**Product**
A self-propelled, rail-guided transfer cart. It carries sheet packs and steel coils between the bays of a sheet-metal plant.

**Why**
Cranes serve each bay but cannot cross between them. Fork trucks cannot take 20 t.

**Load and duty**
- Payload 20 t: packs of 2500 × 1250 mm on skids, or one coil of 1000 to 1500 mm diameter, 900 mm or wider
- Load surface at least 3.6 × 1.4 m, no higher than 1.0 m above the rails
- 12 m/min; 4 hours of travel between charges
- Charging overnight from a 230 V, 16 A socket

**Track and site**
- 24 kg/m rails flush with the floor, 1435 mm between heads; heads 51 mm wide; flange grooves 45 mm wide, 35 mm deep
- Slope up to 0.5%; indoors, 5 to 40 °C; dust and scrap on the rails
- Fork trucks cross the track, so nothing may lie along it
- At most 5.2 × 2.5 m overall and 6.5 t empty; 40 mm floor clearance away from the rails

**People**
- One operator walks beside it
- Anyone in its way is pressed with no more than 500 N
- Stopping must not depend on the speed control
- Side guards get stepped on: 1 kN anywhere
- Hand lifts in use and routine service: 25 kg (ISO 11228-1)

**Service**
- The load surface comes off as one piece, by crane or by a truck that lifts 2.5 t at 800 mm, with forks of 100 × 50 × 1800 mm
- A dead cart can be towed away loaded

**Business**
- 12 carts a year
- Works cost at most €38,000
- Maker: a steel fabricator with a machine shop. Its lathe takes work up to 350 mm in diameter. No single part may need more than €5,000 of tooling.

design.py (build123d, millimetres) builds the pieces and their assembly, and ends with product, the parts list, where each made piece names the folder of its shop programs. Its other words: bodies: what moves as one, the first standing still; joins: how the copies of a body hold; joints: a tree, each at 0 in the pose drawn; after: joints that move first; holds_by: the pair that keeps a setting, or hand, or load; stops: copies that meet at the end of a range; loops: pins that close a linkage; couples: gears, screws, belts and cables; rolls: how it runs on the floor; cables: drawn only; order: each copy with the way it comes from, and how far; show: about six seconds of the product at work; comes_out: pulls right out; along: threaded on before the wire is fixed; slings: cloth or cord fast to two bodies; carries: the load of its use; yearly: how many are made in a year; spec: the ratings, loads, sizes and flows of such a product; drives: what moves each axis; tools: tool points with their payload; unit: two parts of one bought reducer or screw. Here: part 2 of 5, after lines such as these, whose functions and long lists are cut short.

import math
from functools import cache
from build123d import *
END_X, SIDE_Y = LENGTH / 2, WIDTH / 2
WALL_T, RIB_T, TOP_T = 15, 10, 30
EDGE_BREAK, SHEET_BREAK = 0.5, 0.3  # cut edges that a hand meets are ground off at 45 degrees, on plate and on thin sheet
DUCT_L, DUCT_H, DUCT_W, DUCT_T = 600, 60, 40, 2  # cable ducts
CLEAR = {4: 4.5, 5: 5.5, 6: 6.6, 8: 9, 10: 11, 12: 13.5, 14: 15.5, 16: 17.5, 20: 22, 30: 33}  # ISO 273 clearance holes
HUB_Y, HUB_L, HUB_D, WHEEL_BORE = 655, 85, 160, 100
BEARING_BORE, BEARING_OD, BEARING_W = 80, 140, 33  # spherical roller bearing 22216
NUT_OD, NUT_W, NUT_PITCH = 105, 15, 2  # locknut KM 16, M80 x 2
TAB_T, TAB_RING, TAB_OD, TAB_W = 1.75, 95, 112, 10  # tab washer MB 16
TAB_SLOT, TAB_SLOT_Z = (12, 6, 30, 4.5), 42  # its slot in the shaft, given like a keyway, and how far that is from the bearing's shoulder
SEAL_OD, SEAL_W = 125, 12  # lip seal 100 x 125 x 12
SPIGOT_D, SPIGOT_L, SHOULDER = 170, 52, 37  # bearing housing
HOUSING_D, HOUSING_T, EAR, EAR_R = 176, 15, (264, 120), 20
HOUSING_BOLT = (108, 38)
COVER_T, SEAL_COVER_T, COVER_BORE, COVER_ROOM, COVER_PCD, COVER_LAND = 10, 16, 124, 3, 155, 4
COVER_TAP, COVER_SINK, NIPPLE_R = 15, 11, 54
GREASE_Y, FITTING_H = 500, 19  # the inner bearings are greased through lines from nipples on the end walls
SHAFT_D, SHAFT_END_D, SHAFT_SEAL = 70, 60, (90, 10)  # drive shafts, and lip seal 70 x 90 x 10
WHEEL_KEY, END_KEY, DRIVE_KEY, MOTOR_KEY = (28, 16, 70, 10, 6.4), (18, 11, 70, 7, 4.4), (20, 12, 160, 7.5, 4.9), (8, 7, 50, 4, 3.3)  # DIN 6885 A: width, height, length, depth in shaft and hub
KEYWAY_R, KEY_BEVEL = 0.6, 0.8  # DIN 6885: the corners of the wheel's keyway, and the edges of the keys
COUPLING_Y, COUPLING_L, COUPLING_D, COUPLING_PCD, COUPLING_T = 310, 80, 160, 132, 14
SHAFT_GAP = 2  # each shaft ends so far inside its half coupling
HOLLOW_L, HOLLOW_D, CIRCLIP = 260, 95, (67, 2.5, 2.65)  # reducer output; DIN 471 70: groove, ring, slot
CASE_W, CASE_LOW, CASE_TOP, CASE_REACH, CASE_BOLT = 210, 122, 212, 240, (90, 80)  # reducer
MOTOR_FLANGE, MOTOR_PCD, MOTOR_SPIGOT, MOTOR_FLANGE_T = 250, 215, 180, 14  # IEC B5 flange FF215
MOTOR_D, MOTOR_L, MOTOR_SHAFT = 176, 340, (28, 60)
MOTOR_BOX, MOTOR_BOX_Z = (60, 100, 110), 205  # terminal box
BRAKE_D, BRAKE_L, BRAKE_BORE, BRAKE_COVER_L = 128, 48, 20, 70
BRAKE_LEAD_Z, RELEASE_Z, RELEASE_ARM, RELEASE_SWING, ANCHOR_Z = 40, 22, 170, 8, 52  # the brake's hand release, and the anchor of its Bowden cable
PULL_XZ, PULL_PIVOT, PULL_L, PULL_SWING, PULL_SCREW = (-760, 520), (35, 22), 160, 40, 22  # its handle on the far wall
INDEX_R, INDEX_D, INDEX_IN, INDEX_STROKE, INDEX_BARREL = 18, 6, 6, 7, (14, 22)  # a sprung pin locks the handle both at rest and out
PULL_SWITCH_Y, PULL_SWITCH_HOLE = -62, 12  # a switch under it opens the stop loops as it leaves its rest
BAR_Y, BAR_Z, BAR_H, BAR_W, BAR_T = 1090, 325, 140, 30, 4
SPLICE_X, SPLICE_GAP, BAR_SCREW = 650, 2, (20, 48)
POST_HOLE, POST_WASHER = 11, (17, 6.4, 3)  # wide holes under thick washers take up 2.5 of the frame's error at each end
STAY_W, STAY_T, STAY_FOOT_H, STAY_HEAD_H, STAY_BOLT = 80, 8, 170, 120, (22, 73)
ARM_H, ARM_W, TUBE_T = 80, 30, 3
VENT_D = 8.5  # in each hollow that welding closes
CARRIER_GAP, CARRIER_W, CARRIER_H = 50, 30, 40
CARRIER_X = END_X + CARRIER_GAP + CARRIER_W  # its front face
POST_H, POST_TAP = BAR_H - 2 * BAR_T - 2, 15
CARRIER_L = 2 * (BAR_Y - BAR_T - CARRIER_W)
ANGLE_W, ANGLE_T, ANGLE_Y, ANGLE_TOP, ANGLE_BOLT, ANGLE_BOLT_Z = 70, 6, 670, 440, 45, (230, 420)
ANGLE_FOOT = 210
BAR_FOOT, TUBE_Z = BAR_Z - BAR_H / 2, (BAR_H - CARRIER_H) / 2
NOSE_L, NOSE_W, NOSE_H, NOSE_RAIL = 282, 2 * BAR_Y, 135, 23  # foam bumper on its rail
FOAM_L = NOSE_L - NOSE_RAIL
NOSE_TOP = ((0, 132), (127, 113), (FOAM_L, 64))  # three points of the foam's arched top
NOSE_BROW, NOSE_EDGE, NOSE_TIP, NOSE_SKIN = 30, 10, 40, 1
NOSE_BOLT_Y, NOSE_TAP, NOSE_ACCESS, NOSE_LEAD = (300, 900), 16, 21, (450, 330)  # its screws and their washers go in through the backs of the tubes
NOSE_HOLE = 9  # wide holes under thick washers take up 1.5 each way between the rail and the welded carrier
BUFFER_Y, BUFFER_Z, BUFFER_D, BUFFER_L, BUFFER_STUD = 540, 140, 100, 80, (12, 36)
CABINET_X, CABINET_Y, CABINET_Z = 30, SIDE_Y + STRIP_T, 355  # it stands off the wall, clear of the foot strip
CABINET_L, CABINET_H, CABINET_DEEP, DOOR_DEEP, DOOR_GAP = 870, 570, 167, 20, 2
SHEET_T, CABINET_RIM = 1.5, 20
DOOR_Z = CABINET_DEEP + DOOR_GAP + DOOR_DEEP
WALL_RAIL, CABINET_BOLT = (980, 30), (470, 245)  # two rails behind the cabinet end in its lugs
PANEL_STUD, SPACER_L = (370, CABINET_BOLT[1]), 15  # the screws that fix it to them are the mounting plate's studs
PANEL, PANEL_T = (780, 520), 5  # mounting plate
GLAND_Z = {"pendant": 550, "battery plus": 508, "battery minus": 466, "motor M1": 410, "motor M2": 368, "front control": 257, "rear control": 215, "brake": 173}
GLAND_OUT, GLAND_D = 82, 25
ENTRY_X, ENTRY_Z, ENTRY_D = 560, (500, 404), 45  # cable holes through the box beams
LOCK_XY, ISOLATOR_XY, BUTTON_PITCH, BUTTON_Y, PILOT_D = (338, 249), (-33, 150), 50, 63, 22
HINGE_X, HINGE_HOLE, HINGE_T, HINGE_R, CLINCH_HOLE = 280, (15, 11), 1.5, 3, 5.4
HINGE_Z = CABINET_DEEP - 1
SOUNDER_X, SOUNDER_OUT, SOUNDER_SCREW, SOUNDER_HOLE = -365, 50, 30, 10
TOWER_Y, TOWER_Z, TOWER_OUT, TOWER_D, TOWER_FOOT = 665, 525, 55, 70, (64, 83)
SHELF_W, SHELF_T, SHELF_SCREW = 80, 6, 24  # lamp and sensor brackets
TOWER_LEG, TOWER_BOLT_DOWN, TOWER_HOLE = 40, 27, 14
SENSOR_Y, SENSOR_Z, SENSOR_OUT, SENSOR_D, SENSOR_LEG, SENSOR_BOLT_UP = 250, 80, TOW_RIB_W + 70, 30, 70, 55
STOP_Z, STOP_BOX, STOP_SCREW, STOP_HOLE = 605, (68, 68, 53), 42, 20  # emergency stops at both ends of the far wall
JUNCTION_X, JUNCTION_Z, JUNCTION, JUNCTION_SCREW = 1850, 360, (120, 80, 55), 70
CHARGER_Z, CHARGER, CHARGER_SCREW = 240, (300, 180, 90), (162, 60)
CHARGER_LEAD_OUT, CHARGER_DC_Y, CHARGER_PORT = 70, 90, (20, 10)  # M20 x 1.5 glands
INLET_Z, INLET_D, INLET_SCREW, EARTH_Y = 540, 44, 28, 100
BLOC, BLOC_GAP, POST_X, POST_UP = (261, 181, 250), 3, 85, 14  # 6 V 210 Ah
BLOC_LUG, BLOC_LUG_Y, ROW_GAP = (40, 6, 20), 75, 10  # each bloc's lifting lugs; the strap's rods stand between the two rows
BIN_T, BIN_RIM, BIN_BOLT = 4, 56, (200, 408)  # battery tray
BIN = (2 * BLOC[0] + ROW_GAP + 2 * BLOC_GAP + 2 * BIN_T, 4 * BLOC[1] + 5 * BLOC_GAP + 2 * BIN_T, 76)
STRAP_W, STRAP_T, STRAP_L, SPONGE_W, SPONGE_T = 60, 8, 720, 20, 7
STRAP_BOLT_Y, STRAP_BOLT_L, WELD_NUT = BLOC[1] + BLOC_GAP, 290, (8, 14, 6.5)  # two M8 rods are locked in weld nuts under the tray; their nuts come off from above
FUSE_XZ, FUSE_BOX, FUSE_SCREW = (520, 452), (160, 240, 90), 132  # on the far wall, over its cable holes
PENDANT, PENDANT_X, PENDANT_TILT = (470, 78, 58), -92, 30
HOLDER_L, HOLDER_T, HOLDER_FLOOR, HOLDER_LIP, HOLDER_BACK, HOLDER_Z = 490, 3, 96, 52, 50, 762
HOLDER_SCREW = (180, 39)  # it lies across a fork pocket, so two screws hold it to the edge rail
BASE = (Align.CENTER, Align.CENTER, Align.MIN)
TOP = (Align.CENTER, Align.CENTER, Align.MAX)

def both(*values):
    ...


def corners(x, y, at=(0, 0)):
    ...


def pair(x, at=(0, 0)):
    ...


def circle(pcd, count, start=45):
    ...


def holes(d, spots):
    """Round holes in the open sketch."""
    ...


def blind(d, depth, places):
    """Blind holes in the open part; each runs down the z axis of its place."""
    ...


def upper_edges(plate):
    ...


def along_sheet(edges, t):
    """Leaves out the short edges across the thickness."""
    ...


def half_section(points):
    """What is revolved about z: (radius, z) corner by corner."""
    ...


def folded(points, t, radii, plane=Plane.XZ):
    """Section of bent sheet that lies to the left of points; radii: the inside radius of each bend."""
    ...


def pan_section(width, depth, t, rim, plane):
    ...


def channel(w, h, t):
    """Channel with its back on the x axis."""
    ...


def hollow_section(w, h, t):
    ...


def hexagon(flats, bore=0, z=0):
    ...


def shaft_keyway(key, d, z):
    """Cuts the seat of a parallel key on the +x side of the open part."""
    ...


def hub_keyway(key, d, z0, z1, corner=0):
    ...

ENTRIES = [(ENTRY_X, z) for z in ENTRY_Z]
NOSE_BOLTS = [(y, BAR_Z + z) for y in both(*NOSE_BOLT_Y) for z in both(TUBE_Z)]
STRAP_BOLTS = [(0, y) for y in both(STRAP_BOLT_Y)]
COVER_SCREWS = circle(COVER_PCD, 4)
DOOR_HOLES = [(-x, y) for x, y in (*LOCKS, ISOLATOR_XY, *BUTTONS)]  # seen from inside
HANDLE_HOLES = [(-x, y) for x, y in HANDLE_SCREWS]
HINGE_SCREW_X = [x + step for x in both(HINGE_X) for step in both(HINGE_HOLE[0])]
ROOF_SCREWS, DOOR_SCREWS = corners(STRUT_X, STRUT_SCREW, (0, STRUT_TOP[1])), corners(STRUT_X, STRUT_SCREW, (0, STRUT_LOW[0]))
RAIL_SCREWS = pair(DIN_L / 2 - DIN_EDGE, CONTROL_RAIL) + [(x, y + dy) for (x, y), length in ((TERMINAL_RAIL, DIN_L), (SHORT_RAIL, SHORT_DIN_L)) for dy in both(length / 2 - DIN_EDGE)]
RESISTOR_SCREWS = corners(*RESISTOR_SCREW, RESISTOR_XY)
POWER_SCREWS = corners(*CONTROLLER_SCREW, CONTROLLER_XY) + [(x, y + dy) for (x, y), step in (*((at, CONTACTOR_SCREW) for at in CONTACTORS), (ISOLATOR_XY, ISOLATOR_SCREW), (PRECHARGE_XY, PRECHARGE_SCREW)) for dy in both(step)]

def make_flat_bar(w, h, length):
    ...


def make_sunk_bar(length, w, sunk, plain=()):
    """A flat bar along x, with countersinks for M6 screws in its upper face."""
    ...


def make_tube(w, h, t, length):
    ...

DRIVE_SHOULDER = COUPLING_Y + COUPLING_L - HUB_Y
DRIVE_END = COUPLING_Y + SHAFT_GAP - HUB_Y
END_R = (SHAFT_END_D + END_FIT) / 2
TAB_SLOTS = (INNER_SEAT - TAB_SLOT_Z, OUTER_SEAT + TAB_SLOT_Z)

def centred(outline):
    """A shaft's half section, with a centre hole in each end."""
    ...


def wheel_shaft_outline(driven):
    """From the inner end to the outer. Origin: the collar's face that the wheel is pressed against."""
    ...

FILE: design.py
@cache
def make_wheel_shaft(driven):
    outline = wheel_shaft_outline(driven)
    with BuildPart() as shaft:
        revolve(centred(outline), Axis.Z)
        shaft_keyway(WHEEL_KEY, WHEEL_BORE, HUB_L / 2)
        for z in TAB_SLOTS:
            shaft_keyway(TAB_SLOT, BEARING_BORE, z)
        if driven:
            shaft_keyway(END_KEY, SHAFT_END_D, (DRIVE_END + DRIVE_SHOULDER) / 2)
    return shaft.part


def make_driven_shaft():
    return make_wheel_shaft(True)


def make_idler_shaft():
    return make_wheel_shaft(False)


CROSS_END, CROSS_SHOULDER = COUPLING_Y - SHAFT_GAP, COUPLING_Y - COUPLING_L
CROSS_OUTLINE = [(SHAFT_D / 2, CROSS_SHOULDER - 1), (SHAFT_D / 2 - 1, CROSS_SHOULDER), (END_R, CROSS_SHOULDER), (END_R, CROSS_END - 1), (END_R - 1, CROSS_END)]


@cache
def make_cross_shaft():
    groove = [(SHAFT_D / 2, HOLLOW_L / 2), (CIRCLIP[0] / 2, HOLLOW_L / 2), (CIRCLIP[0] / 2, HOLLOW_L / 2 + CIRCLIP[2]), (SHAFT_D / 2, HOLLOW_L / 2 + CIRCLIP[2])]
    half = [*groove, *CROSS_OUTLINE]
    with BuildPart() as shaft:
        revolve(centred([(r, -z) for r, z in reversed(half)] + half), Axis.Z)
        shaft_keyway(DRIVE_KEY, SHAFT_D, 0)
        for z in both((CROSS_END + CROSS_SHOULDER) / 2):
            shaft_keyway(END_KEY, SHAFT_END_D, z)
    return shaft.part


def housing_flange():
    with BuildSketch() as flange:
        Circle(HOUSING_D / 2)
        RectangleRounded(*EAR, EAR_R)
        fillet([v for v in flange.vertices() if abs(v.X) < HOUSING_D / 2], EAR_R)
    return flange.sketch


HOUSING_BORE = [(BEARING_OD / 2 + 1, HOUSING_T), (BEARING_OD / 2 + 0.01, HOUSING_T - 1), (BEARING_OD / 2 + 0.01, -SHOULDER), (SEAL_OD / 2, -SHOULDER), (SEAL_OD / 2, 1 - SPIGOT_L), (SEAL_OD / 2 + 1, -SPIGOT_L)]
HOUSING_SPIGOT = [(SPIGOT_D / 2 - 1, -SPIGOT_L), (SPIGOT_D / 2, 1 - SPIGOT_L), (SPIGOT_D / 2, 0)]


@cache
def make_bearing_housing():
    """Flanged cartridge. Origin: the face that lies on the web."""
    with BuildPart() as housing:
        extrude(housing_flange(), amount=HOUSING_T)
        revolve(half_section([(0, -SPIGOT_L), *HOUSING_SPIGOT, (0, 0)]), Axis.Z)
        revolve(half_section([(0, HOUSING_T), *HOUSING_BORE, (0, -SPIGOT_L)]), Axis.Z, mode=Mode.SUBTRACT)
        blind(CLEAR[14], HOUSING_T, [Pos(*p, HOUSING_T) for p in corners(*HOUSING_BOLT)])
        blind(6, COVER_TAP, [Pos(*p, HOUSING_T) for p in COVER_SCREWS])
    return housing.part


COVER_SPIGOT = [(BEARING_OD / 2 - 1, -HOUSING_T), (BEARING_OD / 2 - 0.1, 0.9 - HOUSING_T), (BEARING_OD / 2 - 0.1, 0), (SPIGOT_D / 2, 0)]
SEAL_FLOOR = SEAL_COVER_T - SHAFT_SEAL[1] - 0.5
SEAL_SEAT = [(SHAFT_SEAL[0] / 2 + 0.5, SEAL_COVER_T), (SHAFT_SEAL[0] / 2, SEAL_COVER_T - 1.5), (SHAFT_SEAL[0] / 2, SEAL_FLOOR), (SHAFT_D / 2 + 2, SEAL_FLOOR), (SHAFT_D / 2 + 2, COVER_ROOM)]


@cache
def make_cover(t, middle):
    """Origin: the face that lies on the housing."""
    with BuildPart() as cover:
        revolve(half_section([*COVER_SPIGOT, (SPIGOT_D / 2, t - 0.5), (SPIGOT_D / 2 - 0.5, t), *middle, (COVER_BORE / 2, COVER_ROOM), (COVER_BORE / 2, -HOUSING_T)]), Axis.Z)
        with Locations(*[(*p, t) for p in COVER_SCREWS]):
            CounterBoreHole(CLEAR[6] / 2, COVER_SINK / 2, t - COVER_LAND, t)
        blind(6, t - COVER_ROOM, [Pos(0, NIPPLE_R, t)])
    return cover.part


def make_closed_cover():
    return make_cover(COVER_T, ((0, COVER_T), (0, COVER_ROOM)))


def make_seal_cover():
    return make_cover(SEAL_COVER_T, tuple(SEAL_SEAT))


# ---------------------------------------------------------------- bumpers and side bars
@cache
def make_carrier_tube():
    with BuildPart() as tube:
        extrude(hollow_section(CARRIER_W, CARRIER_H, TUBE_T), amount=CARRIER_L / 2, both=True)
        blind(VENT_D, TUBE_T, [Pos(0, -CARRIER_H / 2, 0) * Rot(90, 0, 0)])
        for d, side in ((NOSE_HOLE, -1), (NOSE_ACCESS, 1)):
            blind(d, TUBE_T, [Pos(side * CARRIER_W / 2, 0, z) * Rot(0, side * 90, 0) for z in both(*NOSE_BOLT_Y)])
    return tube.part


@cache
def make_carrier_post():
    with BuildPart() as post:
        Box(CARRIER_W, CARRIER_W, POST_H)
        blind(6, POST_TAP, [Pos(CARRIER_W / 2, 0, z) * Rot(0, 90, 0) for z in both(BAR_SCREW[1])])
    return post.part


@cache
def make_carrier_angle():
    with BuildPart() as angle:
        with BuildSketch():
            Polygon((0, 0), (CARRIER_GAP, 0), (CARRIER_GAP, ANGLE_T), (ANGLE_T, ANGLE_T), (ANGLE_T, ANGLE_W), (0, ANGLE_W), align=None)
        extrude(amount=ANGLE_TOP - ANGLE_FOOT)
        blind(CLEAR[10], ANGLE_T, [Pos(ANGLE_T, ANGLE_BOLT, z - ANGLE_FOOT) * Rot(0, 90, 0) for z in ANGLE_BOLT_Z])
    return angle.part


MID_BAR_L, END_BAR_L = 2 * SPLICE_X - SPLICE_GAP, CARRIER_X - SPLICE_X - SPLICE_GAP / 2
SPLICE_EDGE = BAR_SCREW[0] - SPLICE_GAP / 2


@cache
def make_side_bar(length, last_edge, last_hole):
    with BuildPart() as bar:
        extrude(channel(BAR_H, BAR_W, BAR_T), amount=length)
        chamfer(bar.edges().filter_by(Plane.XY), EDGE_BREAK)
        for d, z in ((CLEAR[6], SPLICE_EDGE), (last_hole, length - last_edge)):
            blind(d, BAR_T, [Pos(x, 0, z) * Rot(90, 0, 0) for x in both(BAR_SCREW[1])])
    return bar.part


def make_middle_bar():
    return make_side_bar(MID_BAR_L, SPLICE_EDGE, CLEAR[6])


def make_end_bar():
    return make_side_bar(END_BAR_L, CARRIER_W / 2, POST_HOLE)


@cache
def make_stay_plate(h, d, pattern, vent=False):
    with BuildPart() as plate:
        with BuildSketch():
            RectangleRounded(STAY_W, h, 4)
            holes(d, corners(*pattern))
            if vent:
                holes(VENT_D, [(0, 0)])
        extrude(amount=STAY_T)
    return plate.part


def make_stay_foot():
    return make_stay_plate(STAY_FOOT_H, CLEAR[8], STAY_BOLT, vent=True)


def make_stay_head():
    return make_stay_plate(STAY_HEAD_H, 6, BAR_SCREW)


ARM_L = BAR_Y - BAR_T - SIDE_Y - 2 * STAY_T


def make_stay_arm():
    return make_tube(ARM_W, ARM_H, TUBE_T, ARM_L)


NOSE_TAPS = [(y, z - BAR_FOOT) for y, z in NOSE_BOLTS]


@cache
def make_bumper_rail():
    """Origin: the middle of the bumper's lower rear edge; z points ahead. Its slot nuts are drawn as tapped holes."""
    with BuildPart() as rail:
        Box(NOSE_W, NOSE_H, NOSE_RAIL, align=(Align.CENTER, Align.MIN, Align.MIN))
        chamfer(rail.edges().filter_by(Axis.X), 2)
        blind(6, NOSE_TAP, [Pos(*p, 0) * Rot(180, 0, 0) for p in NOSE_TAPS])
    return rail.part


@cache
def make_cushion(keep):
    """Origin: the rail's face. Either the tip, which holds the contact strip, or what lies behind it."""
    with BuildPart() as cushion:
        with BuildSketch(Plane.ZY) as outline:
            with BuildLine():
                ThreePointArc(*NOSE_TOP)
                Polyline(NOSE_TOP[0], (0, 0), (FOAM_L, 0), NOSE_TOP[-1])
            make_face()
            fillet(outline.vertices().sort_by_distance(NOSE_TOP[-1])[0], NOSE_BROW)
            fillet(outline.vertices().sort_by_distance((FOAM_L, 0))[0], 2 * NOSE_EDGE)
        extrude(amount=NOSE_W / 2, both=True)
        fillet([edge for end in cushion.faces().filter_by(Axis.X) for edge in end.edges() if edge.center().Z > 1], NOSE_EDGE)
        split(bisect_by=Plane.XY.offset(FOAM_L - NOSE_TIP), keep=keep)
    return cushion.part


@cache
def make_bumper_cover():
    """Coated fabric, which folds as the tip is pressed in. The foam that fills it and springs it back is the unit's own and stays undrawn."""
    with BuildPart() as cover:
        add(make_cushion(Keep.BOTTOM))
        offset(amount=-NOSE_SKIN, openings=cover.faces().filter_by(Axis.Z))
    return cover.part


def make_bumper_tip():
    return make_cushion(Keep.TOP)


# ---------------------------------------------------------------- cabinet, battery tray and brackets
RIM_L, RIM_RELIEF = CABINET_L - 2 * CABINET_RIM - 1, 2.5 * SHEET_T  # the long rims end short of the upright ones
CABINET_SIDE = [(0, 0), (0, CABINET_DEEP), (-CABINET_RIM, CABINET_DEEP)]


@cache
def make_cabinet_side(glands):
    """Origin: the middle of its rear edge, outside."""
    with BuildPart() as side:
        extrude(folded(CABINET_SIDE, SHEET_T, [SHEET_T]), amount=CABINET_H / 2, both=True)
        upright = side.edges().filter_by(Axis.Y)
        chamfer(along_sheet(upright.group_by(Axis.X)[0] + upright.group_by(Axis.Z)[0] + side.edges().filter_by(Plane.XZ), SHEET_T), SHEET_BREAK)
        if glands:
            blind(GLAND_D + 0.5, SHEET_T, [Pos(0, z - CABINET_Z, GLAND_OUT) * Rot(0, 90, 0) for z in GLAND_Z.values()])
    return side.part


def make_gland_side():
    return make_cabinet_side(True)


def make_plain_side():
    return make_cabinet_side(False)


@cache
def make_cabinet():
    """Back, roof and floor. Origin: the middle of its back."""
    with BuildPart() as box:
        extrude(pan_section(CABINET_H, CABINET_DEEP, SHEET_T, CABINET_RIM, Plane.YZ), amount=CABINET_L / 2 - SHEET_T, both=True)
        with Locations(*[(x, 0, CABINET_DEEP) for x in both(CABINET_L / 2)]):
            Box(CABINET_L - RIM_L, CABINET_H, RIM_RELIEF, align=TOP, mode=Mode.SUBTRACT)
        blind(CLEAR[6], SHEET_T, [Pos(*p, SHEET_T) for p in corners(*PANEL_STUD)])
        roof = Pos(SOUNDER_X, CABINET_H / 2, SOUNDER_OUT) * Rot(-90, 0, 0)
        blind(CLEAR[4], SHEET_T, [roof * Pos(x, 0, 0) for x in both(SOUNDER_SCREW)])
        blind(SOUNDER_HOLE, SHEET_T, [roof])
        blind(CLEAR[4], SHEET_T, [Pos(x, CABINET_H / 2, z) * Rot(-90, 0, 0) for x, z in ROOF_SCREWS])
        blind(CLINCH_HOLE, SHEET_T, [Pos(x, -CABINET_H / 2, HINGE_Z - HINGE_HOLE[1]) * Rot(90, 0, 0) for x in HINGE_SCREW_X])
    return box.part


@cache
def make_door():
    """Origin: the middle of its face."""
    with BuildPart() as door:
        extrude(pan_section(CABINET_H, DOOR_DEEP, SHEET_T, 0, Plane.YZ), amount=CABINET_L / 2 - 2 * SHEET_T, both=True)
        extrude(pan_section(CABINET_L, DOOR_DEEP, SHEET_T, 0, Plane.XZ), amount=CABINET_H / 2 - 2 * SHEET_T, both=True)
        chamfer(along_sheet(upper_edges(door), SHEET_T), SHEET_BREAK)
        blind(PILOT_D + 0.5, SHEET_T, [Pos(*p, SHEET_T) for p in DOOR_HOLES])
        blind(CLINCH_HOLE, SHEET_T, [Pos(*p, SHEET_T) for p in HANDLE_HOLES])
        blind(CLEAR[4], SHEET_T, [Pos(*p, SHEET_T) for p in DOOR_SCREWS])
        blind(CLINCH_HOLE, SHEET_T, [Pos(x, -CABINET_H / 2, DOOR_Z - HINGE_Z - HINGE_HOLE[1]) * Rot(90, 0, 0) for x in HINGE_SCREW_X])
    return door.part


def make_wall_rail():
    return make_sunk_bar(*WALL_RAIL, PANEL_STUD[:1], CABINET_BOLT[:1])


@cache
def make_mounting_plate():
    with BuildPart() as plate:
        with BuildSketch():
            RectangleRounded(*PANEL, 6)
            holes(CLEAR[6], corners(*PANEL_STUD))
            holes(5, RAIL_SCREWS + POWER_SCREWS)
            holes(4, RESISTOR_SCREWS)
        extrude(amount=PANEL_T)
    return plate.part


@cache
def make_battery_tray():
    with BuildPart() as tray:
        extrude(pan_section(BIN[0], BIN[2], BIN_T, 0, Plane.XZ), amount=BIN[1] / 2 - 2 * BIN_T, both=True)
        extrude(pan_section(BIN[1], BIN[2], BIN_T, -BIN_RIM, Plane.YZ), amount=BIN[0] / 2 - 2 * BIN_T, both=True)
        tops = tray.faces().filter_by(Axis.Z).group_by(Axis.Z)[-1].sort_by(Axis.X)
        tips = tray.edges().filter_by(Axis.X).group_by(Axis.Y)
        chamfer([*tops[0].edges().filter_by(Axis.Y), *tops[-1].edges().filter_by(Axis.Y), *tips[0], *tips[-1]], EDGE_BREAK)
        blind(CLEAR[8], BIN_T, [Pos(*p, BIN[2]) for p in corners(*BIN_BOLT)] + [Pos(*p, BIN_T) for p in STRAP_BOLTS])
    return tray.part


@cache
def make_battery_strap():
    """Clamps both rows of blocs. Origin: the middle of its underside."""
    with BuildPart() as strap:
        with BuildSketch():
            RectangleRounded(STRAP_W, STRAP_L, STRAP_T)
            holes(CLEAR[8], STRAP_BOLTS)
        extrude(amount=STRAP_T)
    return strap.part


def make_strap_sponge():
    return make_flat_bar(SPONGE_W, SPONGE_T, STRAP_L - 2 * STRAP_T)


@cache
def make_strap_bolt():
    with BuildPart() as rod:
        Cylinder(WELD_NUT[0] / 2, STRAP_BOLT_L, align=TOP)
    return rod.part


def shelf_points(leg, out):
    return [(0, leg), (0, 0), (out + SHELF_W / 2, 0)]


@cache
def make_shelf(leg, bolt, out, middle_d, screw_d=0):
    """An angle bracket. Origin: the heel; the shelf lies on z = 0 along x, the wall leg stands along z."""
    with BuildPart() as shelf:
        extrude(folded(shelf_points(leg, out), SHELF_T, [SHELF_T]), amount=SHELF_W / 2, both=True)
        blind(CLEAR[6], SHELF_T, [Pos(SHELF_T, y, bolt) * Rot(0, 90, 0) for y in both(SHELF_SCREW)])
        blind(middle_d, SHELF_T, [Pos(out, 0, SHELF_T)])
        if screw_d:
            blind(screw_d, SHELF_T, [Pos(out, y, SHELF_T) for y in both(SHELF_SCREW)])
    return shelf.part


def make_lamp_bracket():
    return make_shelf(TOWER_LEG, TOWER_BOLT_DOWN, TOWER_OUT, TOWER_HOLE, CLEAR[5])


def make_sensor_bracket():
    return make_shelf(SENSOR_LEG, SENSOR_BOLT_UP, SENSOR_OUT, SENSOR_D + 0.5)


TILT_COS, TILT_SIN = math.cos(math.radians(PENDANT_TILT)), math.sin(math.radians(PENDANT_TILT))
HOLDER_LOW = (-HOLDER_FLOOR * TILT_COS, -HOLDER_FLOOR * TILT_SIN)
HOLDER_SECTION = [(HOLDER_LOW[0] - HOLDER_LIP * TILT_SIN, HOLDER_LOW[1] + HOLDER_LIP * TILT_COS), HOLDER_LOW, (0, 0), (0, HOLDER_BACK)]


@cache
def make_pendant_holder():
    """A trough that leans toward the operator. Origin: where its floor meets its back."""
    with BuildPart() as holder:
        extrude(folded(HOLDER_SECTION, HOLDER_T, [HOLDER_T] * 2, Plane.YZ), amount=HOLDER_L / 2, both=True)
        lip = holder.faces().sort_by(Axis.Y)[0]
        chamfer(along_sheet(upper_edges(holder) + lip.edges() + holder.edges().filter_by(Plane.YZ), HOLDER_T), EDGE_BREAK)
        blind(CLEAR[6], HOLDER_T, [Pos(x, -HOLDER_T, HOLDER_SCREW[1]) * Rot(90, 0, 0) for x in both(HOLDER_SCREW[0])])
    return holder.part


# ---------------------------------------------------------------- standard parts
BOLTS = {
    "Sweeper bolt": (10, 25), "Platform bolt": (20, 40), "Housing bolt": (14, 30), "Coupling bolt": (10, 45),
    "Reducer bolt": (20, 55), "Motor bolt": (12, 30), "Guard bolt": (8, 12), "Carrier bolt": (10, 20), "Stay bolt": (8, 20),
    "Tray bolt": (8, 25), "Cabinet bolt": (8, 20), "Earth bolt": (6, 12), "Cam bolt": (6, 8),
}
LOCK_NUTS = {"Coupling nut": 10, "Buffer nut": 12, "Tray nut": 8, "Strap nut": 8, "Plate nut": 6}  # screws in tapped holes are set with threadlocker instead
SCREWS = {
    "Sign screw": ("pan", 4, 10), "Cover screw": ("cap", 6, 16), "Bar screw": ("button", 6, 12), "Post screw": ("button", 6, 16), "Bumper screw": ("cap", 6, 20), "Tower screw": ("cap", 5, 16),
    "Bracket screw": ("cap", 6, 16), "Junction screw": ("pan", 5, 16), "Charger screw": ("cap", 6, 16), "Inlet screw": ("pan", 4, 12), "Fuse screw": ("cap", 6, 16),
    "Power screw": ("pan", 5, 12), "Rail screw": ("pan", 5, 6), "Sounder screw": ("pan", 4, 10), "Hinge screw": ("pan", 4, 6), "Handle screw": ("pan", 4, 10),
    "Clip screw": ("cap", 6, 12), "Stop screw": ("pan", 4, 12), "Release screw": ("cap", 6, 16), "Door stay screw": ("pan", 4, 6), "Holder screw": ("button", 6, 12), "Resistor screw": ("pan", 4, 10),
}
SUNK_SCREWS, SUNK_HEAD = {"Keeper screw": 16, "Panel stud": 40}, (13.4, 3.7)  # ISO 10642 M6: lengths, and the head
SCREW_NORM = {"cap": "ISO4762", "button": "ISO7380", "pan": "ISO7045"}
HEX_HEAD = {6: (10, 4), 8: (13, 5.3), 10: (16, 6.4), 12: (18, 7.5), 14: (21, 8.8), 20: (30, 12.5)}
NYLON_NUT = {6: (10, 5.2, 7), 8: (13, 6.8, 9.2), 10: (16, 8.4, 11.4), 12: (18, 10.8, 14.4)}
ROUND_HEAD = {"cap": {5: (8.5, 5), 6: (10, 6)}, "button": {6: (10.5, 3.3)}, "pan": {4: (8, 3.1), 5: (9.5, 3.7)}}


@cache
def make_bolt(d, length):
    with BuildPart() as bolt:
        extrude(hexagon(HEX_HEAD[d][0]), amount=HEX_HEAD[d][1])
        Cylinder(d / 2, length, align=TOP)
    return bolt.part


@cache
def make_screw(head, d, length):
    across, high = ROUND_HEAD[head][d]
    with BuildPart() as screw:
        Cylinder(across / 2, high, align=BASE)
        fillet(screw.edges().sort_by(Axis.Z)[-1], high * (0.1 if head == "cap" else 0.7))
        extrude(hexagon(0.65 * d, z=high), amount=-0.55 * high, mode=Mode.SUBTRACT)
        Cylinder(d / 2, length, align=TOP)
    return screw.part


@cache
def make_sunk_screw(length):
    with BuildPart() as screw:
        revolve(half_section([(0, -length), (3, -length), (3, -SUNK_HEAD[1]), (SUNK_HEAD[0] / 2, 0), (0, 0)]), Axis.Z)
        extrude(hexagon(4), amount=-2.5, mode=Mode.SUBTRACT)
    return screw.part


@cache
def make_ring(outer, inner, length):
    with BuildPart() as ring:
        with BuildSketch():
            Circle(outer / 2)
            Circle(inner / 2, mode=Mode.SUBTRACT)
        extrude(amount=length)
    return ring.part


@cache
def make_nut(d, flats, high):
    with BuildPart() as nut:
        extrude(hexagon(flats, d), amount=high)
    return nut.part


@cache
def make_lock_nut(d):
    flats, high, over_all = NYLON_NUT[d]
    with BuildPart() as nut:
        extrude(hexagon(flats), amount=high)
        Cylinder(0.47 * flats, over_all, align=BASE)
        fillet(nut.edges().sort_by(Axis.Z)[-1], 0.1 * d)
        Cylinder(d / 2, over_all, align=BASE, mode=Mode.SUBTRACT)
    return nut.part


@cache
def make_clinch_nut():
    with BuildPart() as nut:
        revolve(half_section([(2, -0.9), (CLINCH_HOLE / 2, -0.9), (CLINCH_HOLE / 2, 0), (3.95, 0), (3.95, 2), (2, 2)]), Axis.Z)
    return nut.part


LUG_W, LUG_T, LUG_END, LUG_TUBE = 10, 1.7, 18, 5.5

@cache
def make_earth_lug():
    with BuildPart() as lug:
        with BuildSketch():
            with Locations((LUG_W / 4, 0)):
                SlotOverall(1.5 * LUG_W, LUG_W)
            holes(6.4, [(0, 0)])
        extrude(amount=LUG_T)
        with BuildSketch(Plane.YZ.offset(LUG_END)):
            with Locations((0, LUG_TUBE / 2 + 0.1)):
                Circle(LUG_TUBE / 2)
        extrude(amount=-LUG_W)
    return lug.part


EYE_D, EYE_PITCH, EYE_L, EYE_COLLAR, EYE_RING, EYE_H = 30, 3.5, 45, (65, 22), (108, 60), 109  # DIN 580 M30


@cache
def make_tow_eye():
    wire = (EYE_RING[0] - EYE_RING[1]) / 2
    with BuildPart() as eye:
        revolve(half_section([(0, -EYE_L), (EYE_D / 2, -EYE_L), (EYE_D / 2, 0), (EYE_COLLAR[0] / 2, 0), (EYE_COLLAR[0] / 2, 0.45 * EYE_COLLAR[1]), (0.28 * wire, EYE_COLLAR[1]), (0, EYE_COLLAR[1])]), Axis.Z)
        with Locations(Pos(0, 0, EYE_H - EYE_RING[0] / 2) * Rot(90, 0, 0)):
            Torus((EYE_RING[0] - wire) / 2, wire / 2)
    return eye.part


@cache
def make_key(key):
    """Origin: the middle of its underside; its length lies along y."""
    with BuildPart() as part:
        with BuildSketch():
            SlotOverall(key[2], key[0], rotation=90)
        extrude(amount=key[1])
        chamfer(part.edges().group_by(Axis.Z)[-1], KEY_BEVEL * key[0] / WHEEL_KEY[0])
    return part.part


@cache
def make_circlip():
    with BuildPart() as clip:
        with BuildSketch():
            with Locations((0, 1)):
                Circle(CIRCLIP[0] / 2 + 5.6)
            with Locations(*pair(7, (0, -CIRCLIP[0] / 2 - 3.5))):
                Circle(4.5)
            holes(CIRCLIP[0], [(0, 0)])
            holes(3, pair(7, (0, -CIRCLIP[0] / 2 - 3.5)))
            Rectangle(6, CIRCLIP[0], align=(Align.CENTER, Align.MAX), mode=Mode.SUBTRACT)
        extrude(amount=CIRCLIP[1])
    return clip.part


RACE_R, ROLLER_D, ROLLER_L, ROLLER_LEAN, ROLLERS = 63.5, 14, 11, 8.5, 18


@cache
def make_bearing_outer_ring():
    """Origin: the middle of the bearing."""
    with BuildPart() as ring:
        Cylinder(BEARING_OD / 2, BEARING_W)
        chamfer(ring.edges().filter_by(GeomType.CIRCLE), 1.5)
        Sphere(RACE_R, mode=Mode.SUBTRACT)
    return ring.part


@cache
def make_bearing_inner_ring():
    r, w = BEARING_BORE / 2, BEARING_W / 2  # the rollers are one solid with this ring
    pitch = math.sqrt((RACE_R - 0.04) ** 2 - (ROLLER_L / 2) ** 2) - ROLLER_D / 2
    with BuildPart() as ring:
        revolve(half_section([(r, 1.5 - w), (r + 1.5, -w), (r + 8, -w), (r + 10.5, 0), (r + 8, w), (r + 1.5, w), (r, w - 1.5)]), Axis.Z)
        with Locations(*[Rot(0, 0, 360 * (k + (lean < 0) / 2) / ROLLERS) * Rot(0, lean, 0) * Pos(pitch, 0, 0) for lean in both(ROLLER_LEAN) for k in range(ROLLERS)]):
            Cylinder(ROLLER_D / 2, ROLLER_L)
    return ring.part


@cache
def make_locknut():
    r, tip = BEARING_BORE / 2, NUT_OD / 2
    with BuildPart() as nut:
        revolve(half_section([(r, 0), (tip - 5, 0), (tip, 3), (tip, NUT_W), (r, NUT_W)]), Axis.Z)
        with PolarLocations(tip, 4):
            Box(7, 8, NUT_W, align=BASE, mode=Mode.SUBTRACT)
    return nut.part


@cache
def make_tab_washer():
    """Its tongue lies in the shaft's slot, and one tab is drawn bent into the nut."""
    root, tab = BEARING_BORE / 2 - TAB_SLOT[3] + 1, NUT_OD / 2 - 3.25
    with BuildPart() as washer:
        with BuildSketch():
            Circle(TAB_RING / 2)
            with PolarLocations(TAB_RING / 2, 17):
                Rectangle(TAB_OD - TAB_RING, 7)
            with Locations((tab + TAB_T, 0)):
                Rectangle(TAB_W, TAB_W, align=(Align.MIN, Align.CENTER), mode=Mode.SUBTRACT)
            Circle(BEARING_BORE / 2 + 0.2, mode=Mode.SUBTRACT)
            with Locations((root, 0)):
                Rectangle(TAB_SLOT[3] + 1, TAB_W, align=(Align.MIN, Align.CENTER))
        extrude(amount=TAB_T)
        with Locations((tab, 0, 0)):
            Box(TAB_T, 7, 8, align=(Align.MIN, Align.CENTER, Align.MIN))
    return washer.part


@cache
def make_lip_seal(d, outer, w):
    """As it sits on its shaft. Its back lies on z = 0; the lip faces +z."""
    r, big = d / 2, outer / 2
    with BuildPart() as seal:
        revolve(half_section([(big, 0), (big, w), (big - 2.5, w), (big - 2.5, 0.28 * w), (r + 3.5, 0.28 * w), (r + 3.5, 0.95 * w), (r + 2.5, 0.95 * w), (r, 0.75 * w), (r, 0.7 * w), (r + 2, 0)]), Axis.Z)
    return seal.part


# DIN 71412 A nipple for each bearing
GREASE_NIPPLE_D = 6  # thread, major diameter
GREASE_NIPPLE_DEEP = 5.5  # length of the thread
GREASE_NIPPLE_AF = 7  # hexagon, across flats
GREASE_NIPPLE_BODY = 3  # height of the hexagon
GREASE_NIPPLE_ANGLE = 0  # the head's lean from the thread's axis
GREASE_NIPPLE_Z = 3  # height at which the head's axis leaves the thread's
GREASE_NIPPLE_OUT = 0  # along the head's axis to its foot
GREASE_NIPPLE_HEAD = 6.5  # diameter of the head's bead, which the coupler grips


@cache
def make_grease_nipple():
    lean = math.radians(GREASE_NIPPLE_ANGLE)
    along = (math.sin(lean), 0, math.cos(lean))
    with BuildPart() as nipple:
        Cylinder(GREASE_NIPPLE_D / 2, GREASE_NIPPLE_DEEP, align=(Align.CENTER, Align.CENTER, Align.MAX))
        chamfer(nipple.edges().group_by(Axis.Z)[0], 0.6)
        with BuildSketch():
            RegularPolygon(GREASE_NIPPLE_AF / 2, 6, major_radius=False, rotation=30)  # a flat faces +x
        extrude(amount=GREASE_NIPPLE_BODY)
        with BuildSketch(Plane(origin=(0, 0, GREASE_NIPPLE_Z), x_dir=(along[2], 0, -along[0]), z_dir=(0, -1, 0))):  # half the head
            f = GREASE_NIPPLE_OUT
            Polygon((0, 0), (3, 0), (3, f), (2.45, f + 1.4), (2.45, f + 2.8), (GREASE_NIPPLE_HEAD / 2, f + 3.8), (GREASE_NIPPLE_HEAD / 2, f + 4.9), (1.6, f + 7.5), (0, f + 7.5), align=None)
        revolve(axis=Axis((0, 0, GREASE_NIPPLE_Z), along))
        with Locations(Plane(origin=(0, 0, GREASE_NIPPLE_Z), x_dir=(along[2], 0, -along[0]), z_dir=along).offset(GREASE_NIPPLE_OUT + 7.5)):
            Cylinder(1, 1, mode=Mode.SUBTRACT)
            with Locations((0, 0, -0.9)):
                Sphere(0.9)  # the ball that closes it
        with Locations((0, 0, -GREASE_NIPPLE_DEEP)):
            Cylinder(1.25, GREASE_NIPPLE_DEEP + GREASE_NIPPLE_Z, align=(Align.CENTER, Align.CENTER, Align.MIN), mode=Mode.SUBTRACT)
    return nipple.part


@cache
def make_grease_fitting():
    with BuildPart() as fitting:
        revolve(half_section([(1.5, -5), (3, -5), (3, 0), (5.9, 0), (5.9, FITTING_H - 2.5), (5, FITTING_H - 2.5), (5, FITTING_H), (3, FITTING_H), (3, 2), (1.5, 2)]), Axis.Z)
        extrude(hexagon(12, 6), amount=4)
    return fitting.part


@cache
def make_buffer():
    with BuildPart() as buffer:
        revolve(half_section([(0, -BUFFER_STUD[1]), (BUFFER_STUD[0] / 2, -BUFFER_STUD[1]), (BUFFER_STUD[0] / 2, 0), (BUFFER_D / 2, 0), (BUFFER_D / 2, 6), (BUFFER_D / 2 - 8, BUFFER_L), (0, BUFFER_L)]), Axis.Z)
        fillet(buffer.edges().filter_by(GeomType.CIRCLE).sort_by(Axis.Z)[-1], 20)
    return buffer.part


@cache
def make_grommet(hole, wall=WALL_T):
    """Origin: the plate's face; the groove is as wide as the wall is thick."""
    r, bore, lip = hole / 2, hole / 2 - 4, hole / 2 + 3
    with BuildPart() as grommet:
        revolve(half_section([(bore, 3), (lip - 1, 3), (lip, 0), (r, 0), (r, -wall), (r + 1.5, -wall), (r - 0.5, -wall - 3), (bore, -wall - 3)]), Axis.Z)
    return grommet.part


# Rubber-lined cable clips under the cross beams and on the near inner web
BRAKE_CABLE_D, CHARGE_D, POWER_D = 10, 12, 13  # diameters of the cables that they hold; H07BN4-F 1 x 16 mm2 is 10.8 to 13.4 over its sheath
P_CLIP_W = 15  # width of the steel band
P_CLIP_T = 1  # thickness of the band
P_CLIP_LINER = 1.8  # thickness of the rubber under the band
P_CLIP_BEND = 1.5  # inner radius of the upper leg's bend
P_CLIP_HOLE = 6.4  # screw hole
P_CLIP_HX = 9  # from the cable's side to the screw
P_CLIP_END = 16.5  # from the cable's side to the legs' end
P_CLIP_RUN = 6.25  # straight rubber on the lower leg
P_CLIP_ARC = 288  # how far the rubber goes round the loop
P_CLIP_WIDE = 17.4  # width over the rubber


@cache
def make_p_clip_band(d):
    r, b = d / 2 + P_CLIP_LINER + P_CLIP_T / 2, P_CLIP_BEND + P_CLIP_T / 2  # to the middle of the band: the loop, the upper leg's bend
    zl, zu = r + P_CLIP_T / 2, 1.5 * P_CLIP_T + 0.2
    fall = math.asin((zl - zu - b) / (r + b))
    xb = (r + b) * math.cos(fall)
    deg, end = math.degrees(fall), d / 2 + P_CLIP_END
    with BuildPart() as band:
        with BuildLine(Plane.XZ) as path:
            Line((end, P_CLIP_T / 2), (0, P_CLIP_T / 2))
            CenterArc((0, zl), r, -90, -270 - deg)
            CenterArc((xb, zu + b), b, 180 - deg, 90 + deg)
            Line((xb, zu), (end, zu))
        with BuildSketch(Plane(origin=(end, 0, P_CLIP_T / 2), x_dir=(0, 1, 0), z_dir=(-1, 0, 0))):
            Rectangle(P_CLIP_W, P_CLIP_T)
        sweep(path=path.line)
        with Locations((d / 2 + P_CLIP_HX, 0)):
            Cylinder(P_CLIP_HOLE / 2, 10, mode=Mode.SUBTRACT)
        fillet(band.edges().filter_by(Axis.Z).group_by(Axis.X)[-1], 0.4 * P_CLIP_W)  # the legs' rounded ends
    return band.part


@cache
def make_p_clip_liner(d):
    r = d / 2 + P_CLIP_LINER  # the band's inside
    zl = r + P_CLIP_T
    with BuildPart() as liner:
        with BuildSketch(Plane.YZ) as channel:  # a channel that grips the band's edges
            with Locations((0, (P_CLIP_T + P_CLIP_LINER - 0.8) / 2)):
                Rectangle(P_CLIP_WIDE, P_CLIP_T + P_CLIP_LINER + 0.8)
            with Locations((0, P_CLIP_T / 2)):
                Rectangle(P_CLIP_W + 0.1, P_CLIP_T + 0.1, mode=Mode.SUBTRACT)
            with Locations((0, -0.5)):
                Rectangle(P_CLIP_W - 4, 1.2, mode=Mode.SUBTRACT)
        extrude(amount=P_CLIP_RUN)
        revolve(channel.sketch, axis=Axis((0, 0, zl), (0, 1, 0)), revolution_arc=P_CLIP_ARC)
        split(bisect_by=Plane.XY)  # the screw presses the lips flat on the face below
    return liner.part


@cache
def make_duct_bush():
    """Origin: the duct's end."""
    with BuildPart() as bush:
        with BuildSketch():
            RectangleRounded(DUCT_W, DUCT_H, 2 * DUCT_T)
        extrude(amount=3)
        with BuildSketch():
            RectangleRounded(DUCT_W - 2 * DUCT_T, DUCT_H - 2 * DUCT_T, DUCT_T)
        extrude(amount=-12)
        with BuildSketch(Plane.XY.offset(-5), Plane.XY.offset(-9)):  # ribs that grip the duct
            RectangleRounded(DUCT_W - 2 * DUCT_T + 0.6, DUCT_H - 2 * DUCT_T + 0.6, DUCT_T + 0.3)
        extrude(amount=1)
        with BuildSketch():
            RectangleRounded(DUCT_W - 3 * DUCT_T, DUCT_H - 3 * DUCT_T, DUCT_T)
        extrude(amount=12, both=True, mode=Mode.SUBTRACT)
    return bush.part


# ---------------------------------------------------------------- bought drive units
@cache
def make_half_coupling():
    """Origin: the flange's face."""
    r = SHAFT_END_D / 2  # the crowned hub can tilt in its toothed sleeve; both are one solid here
    with BuildPart() as half:
        revolve(half_section([(r, 0), (COUPLING_D / 2, 0), (COUPLING_D / 2, COUPLING_T), (53, COUPLING_T), (53, 56), (49, 62), (43, 62), (43, COUPLING_L), (r + 1, COUPLING_L), (r, COUPLING_L - 1)]), Axis.Z)
        hub_keyway(END_KEY, SHAFT_END_D, 0, COUPLING_L)
        blind(CLEAR[10], COUPLING_T, [Pos(*p, COUPLING_T) for p in circle(COUPLING_PCD, 6, 30)])
    return half.part


CASE_WALL, INPUT_D, INPUT_COLLAR, PINION_SLOPE, PINION_R = 12, 48, (72, 80, 100), 0.24, (65, 102)


@cache
def make_reducer_case():
    """Origin: the output axis, along z; the input comes in along +x and the feet are at +y."""
    neck, top_x = CASE_REACH - 70, CASE_BOLT[0] + 32
    with BuildPart() as case:
        with BuildSketch() as outline:
            Polygon((-neck, -CASE_LOW), (CASE_LOW, -CASE_LOW), (CASE_LOW, CASE_TOP), (-top_x, CASE_TOP), (-top_x, CASE_TOP - 40), (-neck, CASE_LOW - 10), align=None)
            fillet(outline.vertices().sort_by_distance((CASE_LOW, -CASE_LOW))[0], CASE_LOW - 10)
            fillet(outline.vertices().sort_by_distance((-neck, -CASE_LOW))[0], 25)
        extrude(amount=CASE_W / 2, both=True)
        Cylinder(85, HOLLOW_L - 10)  # output bearing bosses
        with Locations(*[(x, CASE_TOP / 2 + 20, 0) for x in (-45, 0, 45)]):  # ribs from the bosses to the feet
            Box(10, CASE_TOP - 60, CASE_W + 16)
        with BuildSketch(Plane.YZ.offset(-neck)):
            Circle(92)
        extrude(amount=neck - CASE_REACH)
        with BuildSketch(Plane.YZ.offset(-CASE_REACH)):
            Circle(MOTOR_FLANGE / 2)
        extrude(amount=18)
        with BuildSketch():  # oil room
            Circle(CASE_LOW - CASE_WALL)
            with Locations((-15, 0)):
                Rectangle(2 * (CASE_LOW - CASE_WALL) + 10, CASE_TOP - 55, align=(Align.CENTER, Align.MIN))
        extrude(amount=CASE_W / 2 - CASE_WALL, both=True, mode=Mode.SUBTRACT)
        Cylinder(HOLLOW_D / 2 + 0.04, HOLLOW_L, mode=Mode.SUBTRACT)
        flange = Pos(-CASE_REACH, 0, 0) * Rot(0, -90, 0)
        blind(INPUT_D + 0.08, CASE_REACH - PINION_R[0], [flange])
        blind(INPUT_COLLAR[0] + 0.08, INPUT_COLLAR[2] - INPUT_COLLAR[1] + 0.2, [flange * Pos(0, 0, 0.1 - INPUT_COLLAR[1])])  # the input's locating bearing
        blind(MOTOR_SPIGOT + 0.05, 5, [flange])
        blind(12, 18, [flange * Pos(*p, 0) for p in circle(MOTOR_PCD, 4)])
        blind(20, 36, [Pos(x, CASE_TOP, z) * Rot(-90, 0, 0) for x, z in corners(*CASE_BOLT)])
    return case.part


@cache
def make_reducer_output():
    """Hollow shaft with the blank of its last wheel; the stages between are the unit's own."""
    r, hub, end, room = SHAFT_D / 2 + 0.02, HOLLOW_D / 2, HOLLOW_L / 2, CASE_W / 2 - CASE_WALL - 0.1
    face = [(radius, 0.8 + PINION_SLOPE * radius) for radius in PINION_R]
    with BuildPart() as shaft:
        revolve(half_section([(r, -end), (hub, -end), (hub, -room), (hub + 6, -room), (hub + 6, 34), (PINION_R[0], 34), *face, (PINION_R[1], 62), (hub + 6, 62), (hub + 6, room), (hub, room), (hub, end), (r, end)]), Axis.Z)
        hub_keyway(DRIVE_KEY, SHAFT_D, -end, end)
    return shaft.part


@cache
def make_reducer_input():
    """Origin: the motor flange's face; z points to the motor."""
    tip, heel = PINION_R[0] - CASE_REACH, PINION_R[1] - CASE_REACH
    with BuildPart() as shaft:
        revolve(half_section([(0, tip), (PINION_SLOPE * PINION_R[0], tip), (INPUT_D / 2, heel), (INPUT_D / 2, -6), (0, -6)]), Axis.Z)
        with Locations((0, 0, -INPUT_COLLAR[1])):
            Cylinder(INPUT_COLLAR[0] / 2, INPUT_COLLAR[2] - INPUT_COLLAR[1], align=TOP)
        blind(MOTOR_SHAFT[0] + 0.02, MOTOR_SHAFT[1] + 2, [Pos(0, 0, -6)])
        hub_keyway(MOTOR_KEY, MOTOR_SHAFT[0], -MOTOR_SHAFT[1] - 8, -6)
    return shaft.part


SHIELD_T, FIELD_BORE, MOTOR_JOURNAL = 30, 122, 35


@cache
def make_motor_case():
    """Origin: the flange's face; the terminal box is at +x."""
    r, j, room = MOTOR_D / 2, MOTOR_JOURNAL / 2 + 0.03, FIELD_BORE / 2
    with BuildPart() as case:
        revolve(half_section([(j, -4), (MOTOR_SPIGOT / 2, -4), (MOTOR_SPIGOT / 2, 0), (MOTOR_FLANGE / 2, 0), (MOTOR_FLANGE / 2, MOTOR_FLANGE_T), (r - 8, MOTOR_FLANGE_T), (r - 8, 40), (r, 45), (r, MOTOR_L), (j, MOTOR_L),
                              (j, MOTOR_L - SHIELD_T), (room, MOTOR_L - SHIELD_T), (room, SHIELD_T), (j, SHIELD_T)]), Axis.Z)
        with Locations((r - 15 + MOTOR_BOX[0] / 2, 0, MOTOR_BOX_Z)):
            Box(*MOTOR_BOX)
        with Locations(*[Rot(0, 0, a) * Pos(r, 0, MOTOR_L - 55) * Rot(0, 90, 0) for a in (45, 135, 225, 315)]):  # brush caps
            Cylinder(14, 10)
        blind(CLEAR[12], MOTOR_FLANGE_T, [Pos(*p, MOTOR_FLANGE_T) for p in circle(MOTOR_PCD, 4)])
    return case.part


@cache
def make_motor_armature():
    d, j, core, back = MOTOR_SHAFT[0] / 2, MOTOR_JOURNAL / 2, FIELD_BORE / 2 - 1, MOTOR_L - SHIELD_T - 0.1
    nose = -MOTOR_SHAFT[1] - 6
    with BuildPart() as armature:
        revolve(half_section([(0, nose), (d, nose), (d, -6), (j, -6), (j, SHIELD_T + 0.1), (24, SHIELD_T + 0.1), (24, 45), (core - 8, 45), (core, 70), (core, 230), (core - 8, 255), (40, 255), (40, 300), (24, 300), (24, back), (j, back),
                              (j, MOTOR_L), (BRAKE_BORE / 2, MOTOR_L), (BRAKE_BORE / 2, MOTOR_L + 24), (0, MOTOR_L + 24)]), Axis.Z)
        shaft_keyway(MOTOR_KEY, MOTOR_SHAFT[0], nose + MOTOR_SHAFT[1] / 2)
    return armature.part


@cache
def make_brake_magnet():
    """Coil body with its sprung plate, on three sleeves. Origin: the motor's tail."""
    with BuildPart() as magnet:
        revolve(half_section([(18, 9.1), (BRAKE_D / 2 - 1, 9.1), (BRAKE_D / 2 - 1, 16), (BRAKE_D / 2, 16), (BRAKE_D / 2, BRAKE_L), (18, BRAKE_L)]), Axis.Z)
        with Locations(*circle(112, 3, 60)):
            Cylinder(5, BRAKE_L + 6, align=BASE)
        with Locations(*[Pos(x, 0, RELEASE_Z) * Rot(0, 90, 0) for x in both(BRAKE_D / 2)]):  # pivots of the hand release
            Cylinder(3, 14)
    return magnet.part


@cache
def make_release_lever():
    """Stirrup that draws the sprung plate off the disc. Origin: the motor's tail."""
    r = BRAKE_D / 2 + 3
    with BuildPart() as lever:
        with BuildSketch(Plane.XY.offset(RELEASE_Z)):
            Circle(r + 4)
            Circle(r, mode=Mode.SUBTRACT)
            with Locations((0, -7)):
                Rectangle(3 * r, 2 * r, align=(Align.CENTER, Align.MAX), mode=Mode.SUBTRACT)
        extrude(amount=6, both=True)
        with Locations(Pos(0, r + 2, RELEASE_Z) * Rot(-90, 0, 0)):
            Cylinder(5, RELEASE_ARM - r + 5, align=BASE)
        blind(6.1, 3 * r, [Pos(1.5 * r, 0, RELEASE_Z) * Rot(0, 90, 0)])
    return lever.part


@cache
def make_brake_disc():
    with BuildPart() as disc:
        revolve(half_section([(BRAKE_BORE / 2, 0.05), (50, 0.05), (50, 9.05), (17, 9.05), (17, 20), (BRAKE_BORE / 2, 20)]), Axis.Z)
    return disc.part


@cache
def make_brake_cover():
    with BuildPart() as cover:
        Cylinder(MOTOR_D / 2, BRAKE_COVER_L, align=BASE)
        fillet(cover.edges().sort_by(Axis.Z)[-1], 14)
        offset(amount=-2, openings=cover.faces().sort_by(Axis.Z)[0])
        blind(8, 6, [Pos(MOTOR_D / 2, 0, BRAKE_LEAD_Z) * Rot(0, 90, 0)])
        with Locations((0, MOTOR_D / 2, 0)):  # slot for the release lever
            Box(12, 10, BRAKE_LEAD_Z + 2, align=BASE, mode=Mode.SUBTRACT)
        with BuildSketch(Plane.XY.offset(ANCHOR_Z)):
            with Locations((0, MOTOR_D / 2 - 2)):
                Rectangle(24, RELEASE_ARM + 14 - MOTOR_D / 2, align=(Align.CENTER, Align.MIN))
            holes(8, [(0, RELEASE_ARM)])
        extrude(amount=4)
    return cover.part


PULL_W, PULL_T, PULL_PIN = 16, 12, 8
PULL_AXIS = Pos(0, *PULL_PIVOT) * Rot(0, 90, 0)
CHEEK_T, CHEEK_X = 5, PULL_W / 2 + 0.1
INDEX_AXIS = Pos(CHEEK_X, 0, INDEX_R) * PULL_AXIS  # z points out through the cheek
INDEX_COLLAR, INDEX_KNOB = (10, 2), (22, 14)


@cache
def make_release_base():
    """With its switch. Origin: where the Bowden cable comes through the wall."""
    rest = PULL_PIVOT[1] - PULL_T / 2
    with BuildPart() as base:
        with BuildSketch():
            with Locations((0, (PULL_PIVOT[0] + PULL_SWITCH_Y) / 2)):
                RectangleRounded(2 * PULL_SCREW + 20, PULL_PIVOT[0] - PULL_SWITCH_Y + 34, 6)
            holes(CLEAR[6], pair(PULL_SCREW))
        extrude(amount=4)
        Cylinder(STOP_HOLE / 2 - 0.5, WALL_T, align=TOP)
        blind(8, WALL_T + 4, [Pos(0, 0, 4)])
        with Locations(*[(x, PULL_PIVOT[0], 0) for x in both(CHEEK_X + CHEEK_T / 2)]):
            Box(CHEEK_T, 2 * PULL_T, PULL_PIVOT[1] + INDEX_R + PULL_T, align=BASE)
        with Locations(PULL_AXIS):
            Cylinder(PULL_PIN / 2, PULL_W + 2)
        with Locations(INDEX_AXIS):
            Cylinder(INDEX_BARREL[0] / 2, INDEX_BARREL[1], align=BASE)
            Cylinder(INDEX_D / 2 + 0.03, INDEX_BARREL[1], align=BASE, mode=Mode.SUBTRACT)
            with Locations((0, 0, CHEEK_T)):  # the room for the pin's collar
                Cylinder(INDEX_COLLAR[0] / 2 + 0.1, INDEX_COLLAR[1] + INDEX_STROKE, align=BASE, mode=Mode.SUBTRACT)
        with Locations((0, -PULL_PIVOT[0], 0)):  # the handle's rest
            Box(PULL_W, PULL_T, rest, align=BASE)
        with Locations((0, PULL_SWITCH_Y, 0)):  # the switch, its pressed plunger and its rear entry
            Box(2 * PULL_SCREW, 2 * PULL_T, rest - 3, align=BASE)
            Cylinder(3, rest, align=BASE)
            Cylinder(PULL_SWITCH_HOLE / 2 - 0.5, WALL_T, align=TOP)
    return base.part


@cache
def make_release_handle():
    notches = [Vector(0, INDEX_R).rotate(Axis.Z, angle) + Vector(PULL_PIVOT) for angle in (0, PULL_SWING)]
    with BuildPart() as handle:
        with BuildSketch(Plane.YZ):
            with Locations(PULL_PIVOT):  # the quadrant
                Circle(INDEX_R + PULL_PIN)
                with Locations((PULL_PIN, 0)):
                    Rectangle(PULL_L, PULL_L, align=(Align.MAX, Align.MIN), mode=Mode.INTERSECT)
                Circle(PULL_PIN + 1)
            with Locations((PULL_PIVOT[0] - PULL_L / 2, PULL_PIVOT[1])):
                SlotCenterToCenter(PULL_L, PULL_T)
            holes(PULL_PIN + 0.1, [PULL_PIVOT])
            holes(INDEX_D + 0.2, notches)
        extrude(amount=PULL_W / 2, both=True)
    return handle.part


@cache
def make_release_pin():
    """Origin: the cheek's inner face. Its spring is the unit's own and stays undrawn."""
    with BuildPart() as pin:
        with Locations((0, 0, -INDEX_IN)):
            Cylinder(INDEX_D / 2, INDEX_IN + INDEX_BARREL[1], align=BASE)
        chamfer(pin.edges().sort_by(Axis.Z)[0], 0.5)
        with Locations((0, 0, CHEEK_T)):
            Cylinder(INDEX_COLLAR[0] / 2, INDEX_COLLAR[1], align=BASE)
        with Locations((0, 0, INDEX_BARREL[1])):
            Cylinder(INDEX_KNOB[0] / 2, INDEX_KNOB[1], align=BASE)
        fillet(pin.edges().sort_by(Axis.Z)[-1], 4)
    return pin.part


# ---------------------------------------------------------------- bought electrical units
@cache
def make_battery_bloc():
    with BuildPart() as bloc:
        Box(*BLOC, align=BASE)
        fillet(bloc.edges().filter_by(Axis.Z), 8)
        fillet(bloc.edges().group_by(Axis.Z)[0], 5)
        with Locations(*[(x, 0, BLOC[2]) for x in both(POST_X)]):
            Cylinder(8, POST_UP + 7, align=BASE)
        with Locations(*[(x, 0, BLOC[2]) for x in (-50, 0, 50)]):  # vent caps
            Cylinder(15, 8, align=BASE)
        with Locations(*[(0, y, BLOC[2]) for y in both(BLOC_LUG_Y)]):
            Box(*BLOC_LUG, align=BASE)
        blind(BLOC_LUG[2] / 2, BLOC_LUG[1], [Pos(0, y - BLOC_LUG[1] / 2, BLOC[2] + BLOC_LUG[2] / 2) * Rot(90, 0, 0) for y in both(BLOC_LUG_Y)])
    return bloc.part


@cache
def make_eared_box(size, screws, d, ear_t=4):
    """A closed unit on a thin foot with screw holes."""
    reach = [max(size[k] / 2, *(abs(p[k]) + d + 2 for p in screws)) for k in (0, 1)]
    with BuildPart() as unit:
        Box(*size, align=BASE)
        fillet(unit.edges().filter_by(Axis.Z), 5)
        chamfer(unit.edges().group_by(Axis.Z)[-1], 2)
        with BuildSketch():
            RectangleRounded(2 * reach[0], 2 * reach[1], 5)
            holes(CLEAR[d], screws)
        extrude(amount=ear_t)
    return unit.part


@cache
def make_fuse_box():
    """Its two entry bushes reach through the wall."""
    with BuildPart() as box:
        add(make_eared_box(FUSE_BOX, tuple((0, y) for y in both(FUSE_SCREW)), 6))
        with Locations(*[(x - FUSE_XZ[0], z - FUSE_XZ[1], 0) for x, z in ENTRIES]):
            Cylinder(ENTRY_D / 2 - 0.5, WALL_T, align=TOP)
        with BuildSketch(Plane.XY.offset(FUSE_BOX[2])):  # flap over the fuses, and the disconnect's grip
            RectangleRounded(FUSE_BOX[0] - 30, FUSE_BOX[1] / 2, 5, align=(Align.CENTER, Align.MAX))
        extrude(amount=3)
        with BuildSketch(Plane.XY.offset(FUSE_BOX[2])):
            with Locations((0, FUSE_BOX[1] / 4)):
                SlotOverall(64, 16, rotation=90)
        extrude(amount=26)
    return box.part


@cache
def make_stop_box():
    with BuildPart() as box:
        add(make_eared_box(STOP_BOX, tuple(pair(STOP_SCREW)), 4))
        Cylinder(STOP_HOLE / 2 - 0.5, WALL_T, align=TOP)
    return box.part


def make_junction_box():
    return make_eared_box(JUNCTION, tuple(pair(JUNCTION_SCREW)), 5)


CHARGER_PORTS = [Pos(x, CHARGER[1] / 2, CHARGER_LEAD_OUT) * Rot(-90, 0, 0) for x in (0, CHARGER_DC_Y)] + [Pos(-CHARGER[0] / 2, 0, CHARGER_LEAD_OUT) * Rot(0, -90, 0)]


@cache
def make_charger():
    with BuildPart() as charger:
        add(make_eared_box(CHARGER, tuple(corners(*CHARGER_SCREW)), 6))
        with Locations((0, 0, CHARGER[2])):
            with GridLocations(20, 0, 13, 1):  # cooling fins
                Box(4, CHARGER[1] - 20, 15, align=BASE)
        blind(CHARGER_PORT[0], CHARGER_PORT[1] + 2, CHARGER_PORTS)
    return charger.part


@cache
def make_charger_gland():
    d, stub = CHARGER_PORT
    with BuildPart() as gland:
        revolve(half_section([(6, -stub), (d / 2, -stub), (d / 2, 0), (10.5, 0), (10.5, 22), (8, 27), (6, 27)]), Axis.Z)
        extrude(hexagon(24, 12), amount=6.5)
        extrude(hexagon(24, 12, 10), amount=10)
    return gland.part


@cache
def make_inlet():
    with BuildPart() as inlet:
        with BuildSketch():
            RectangleRounded(2 * INLET_SCREW + 14, 2 * INLET_SCREW + 14, 6)
            holes(CLEAR[4], corners(INLET_SCREW, INLET_SCREW))
        extrude(amount=4)
        Cylinder(INLET_D / 2, WALL_T + 20, align=TOP)
        Cylinder(26, 45, align=BASE)
        blind(43, 36, [Pos(0, 0, 45)])
        with Locations(*[(*p, 9) for p in circle(17, 3, 30)]):
            Cylinder(2.5, 28, align=BASE)
    return inlet.part


STUD_H, STUD_Y, PLUG_Y = 14, 45, -40
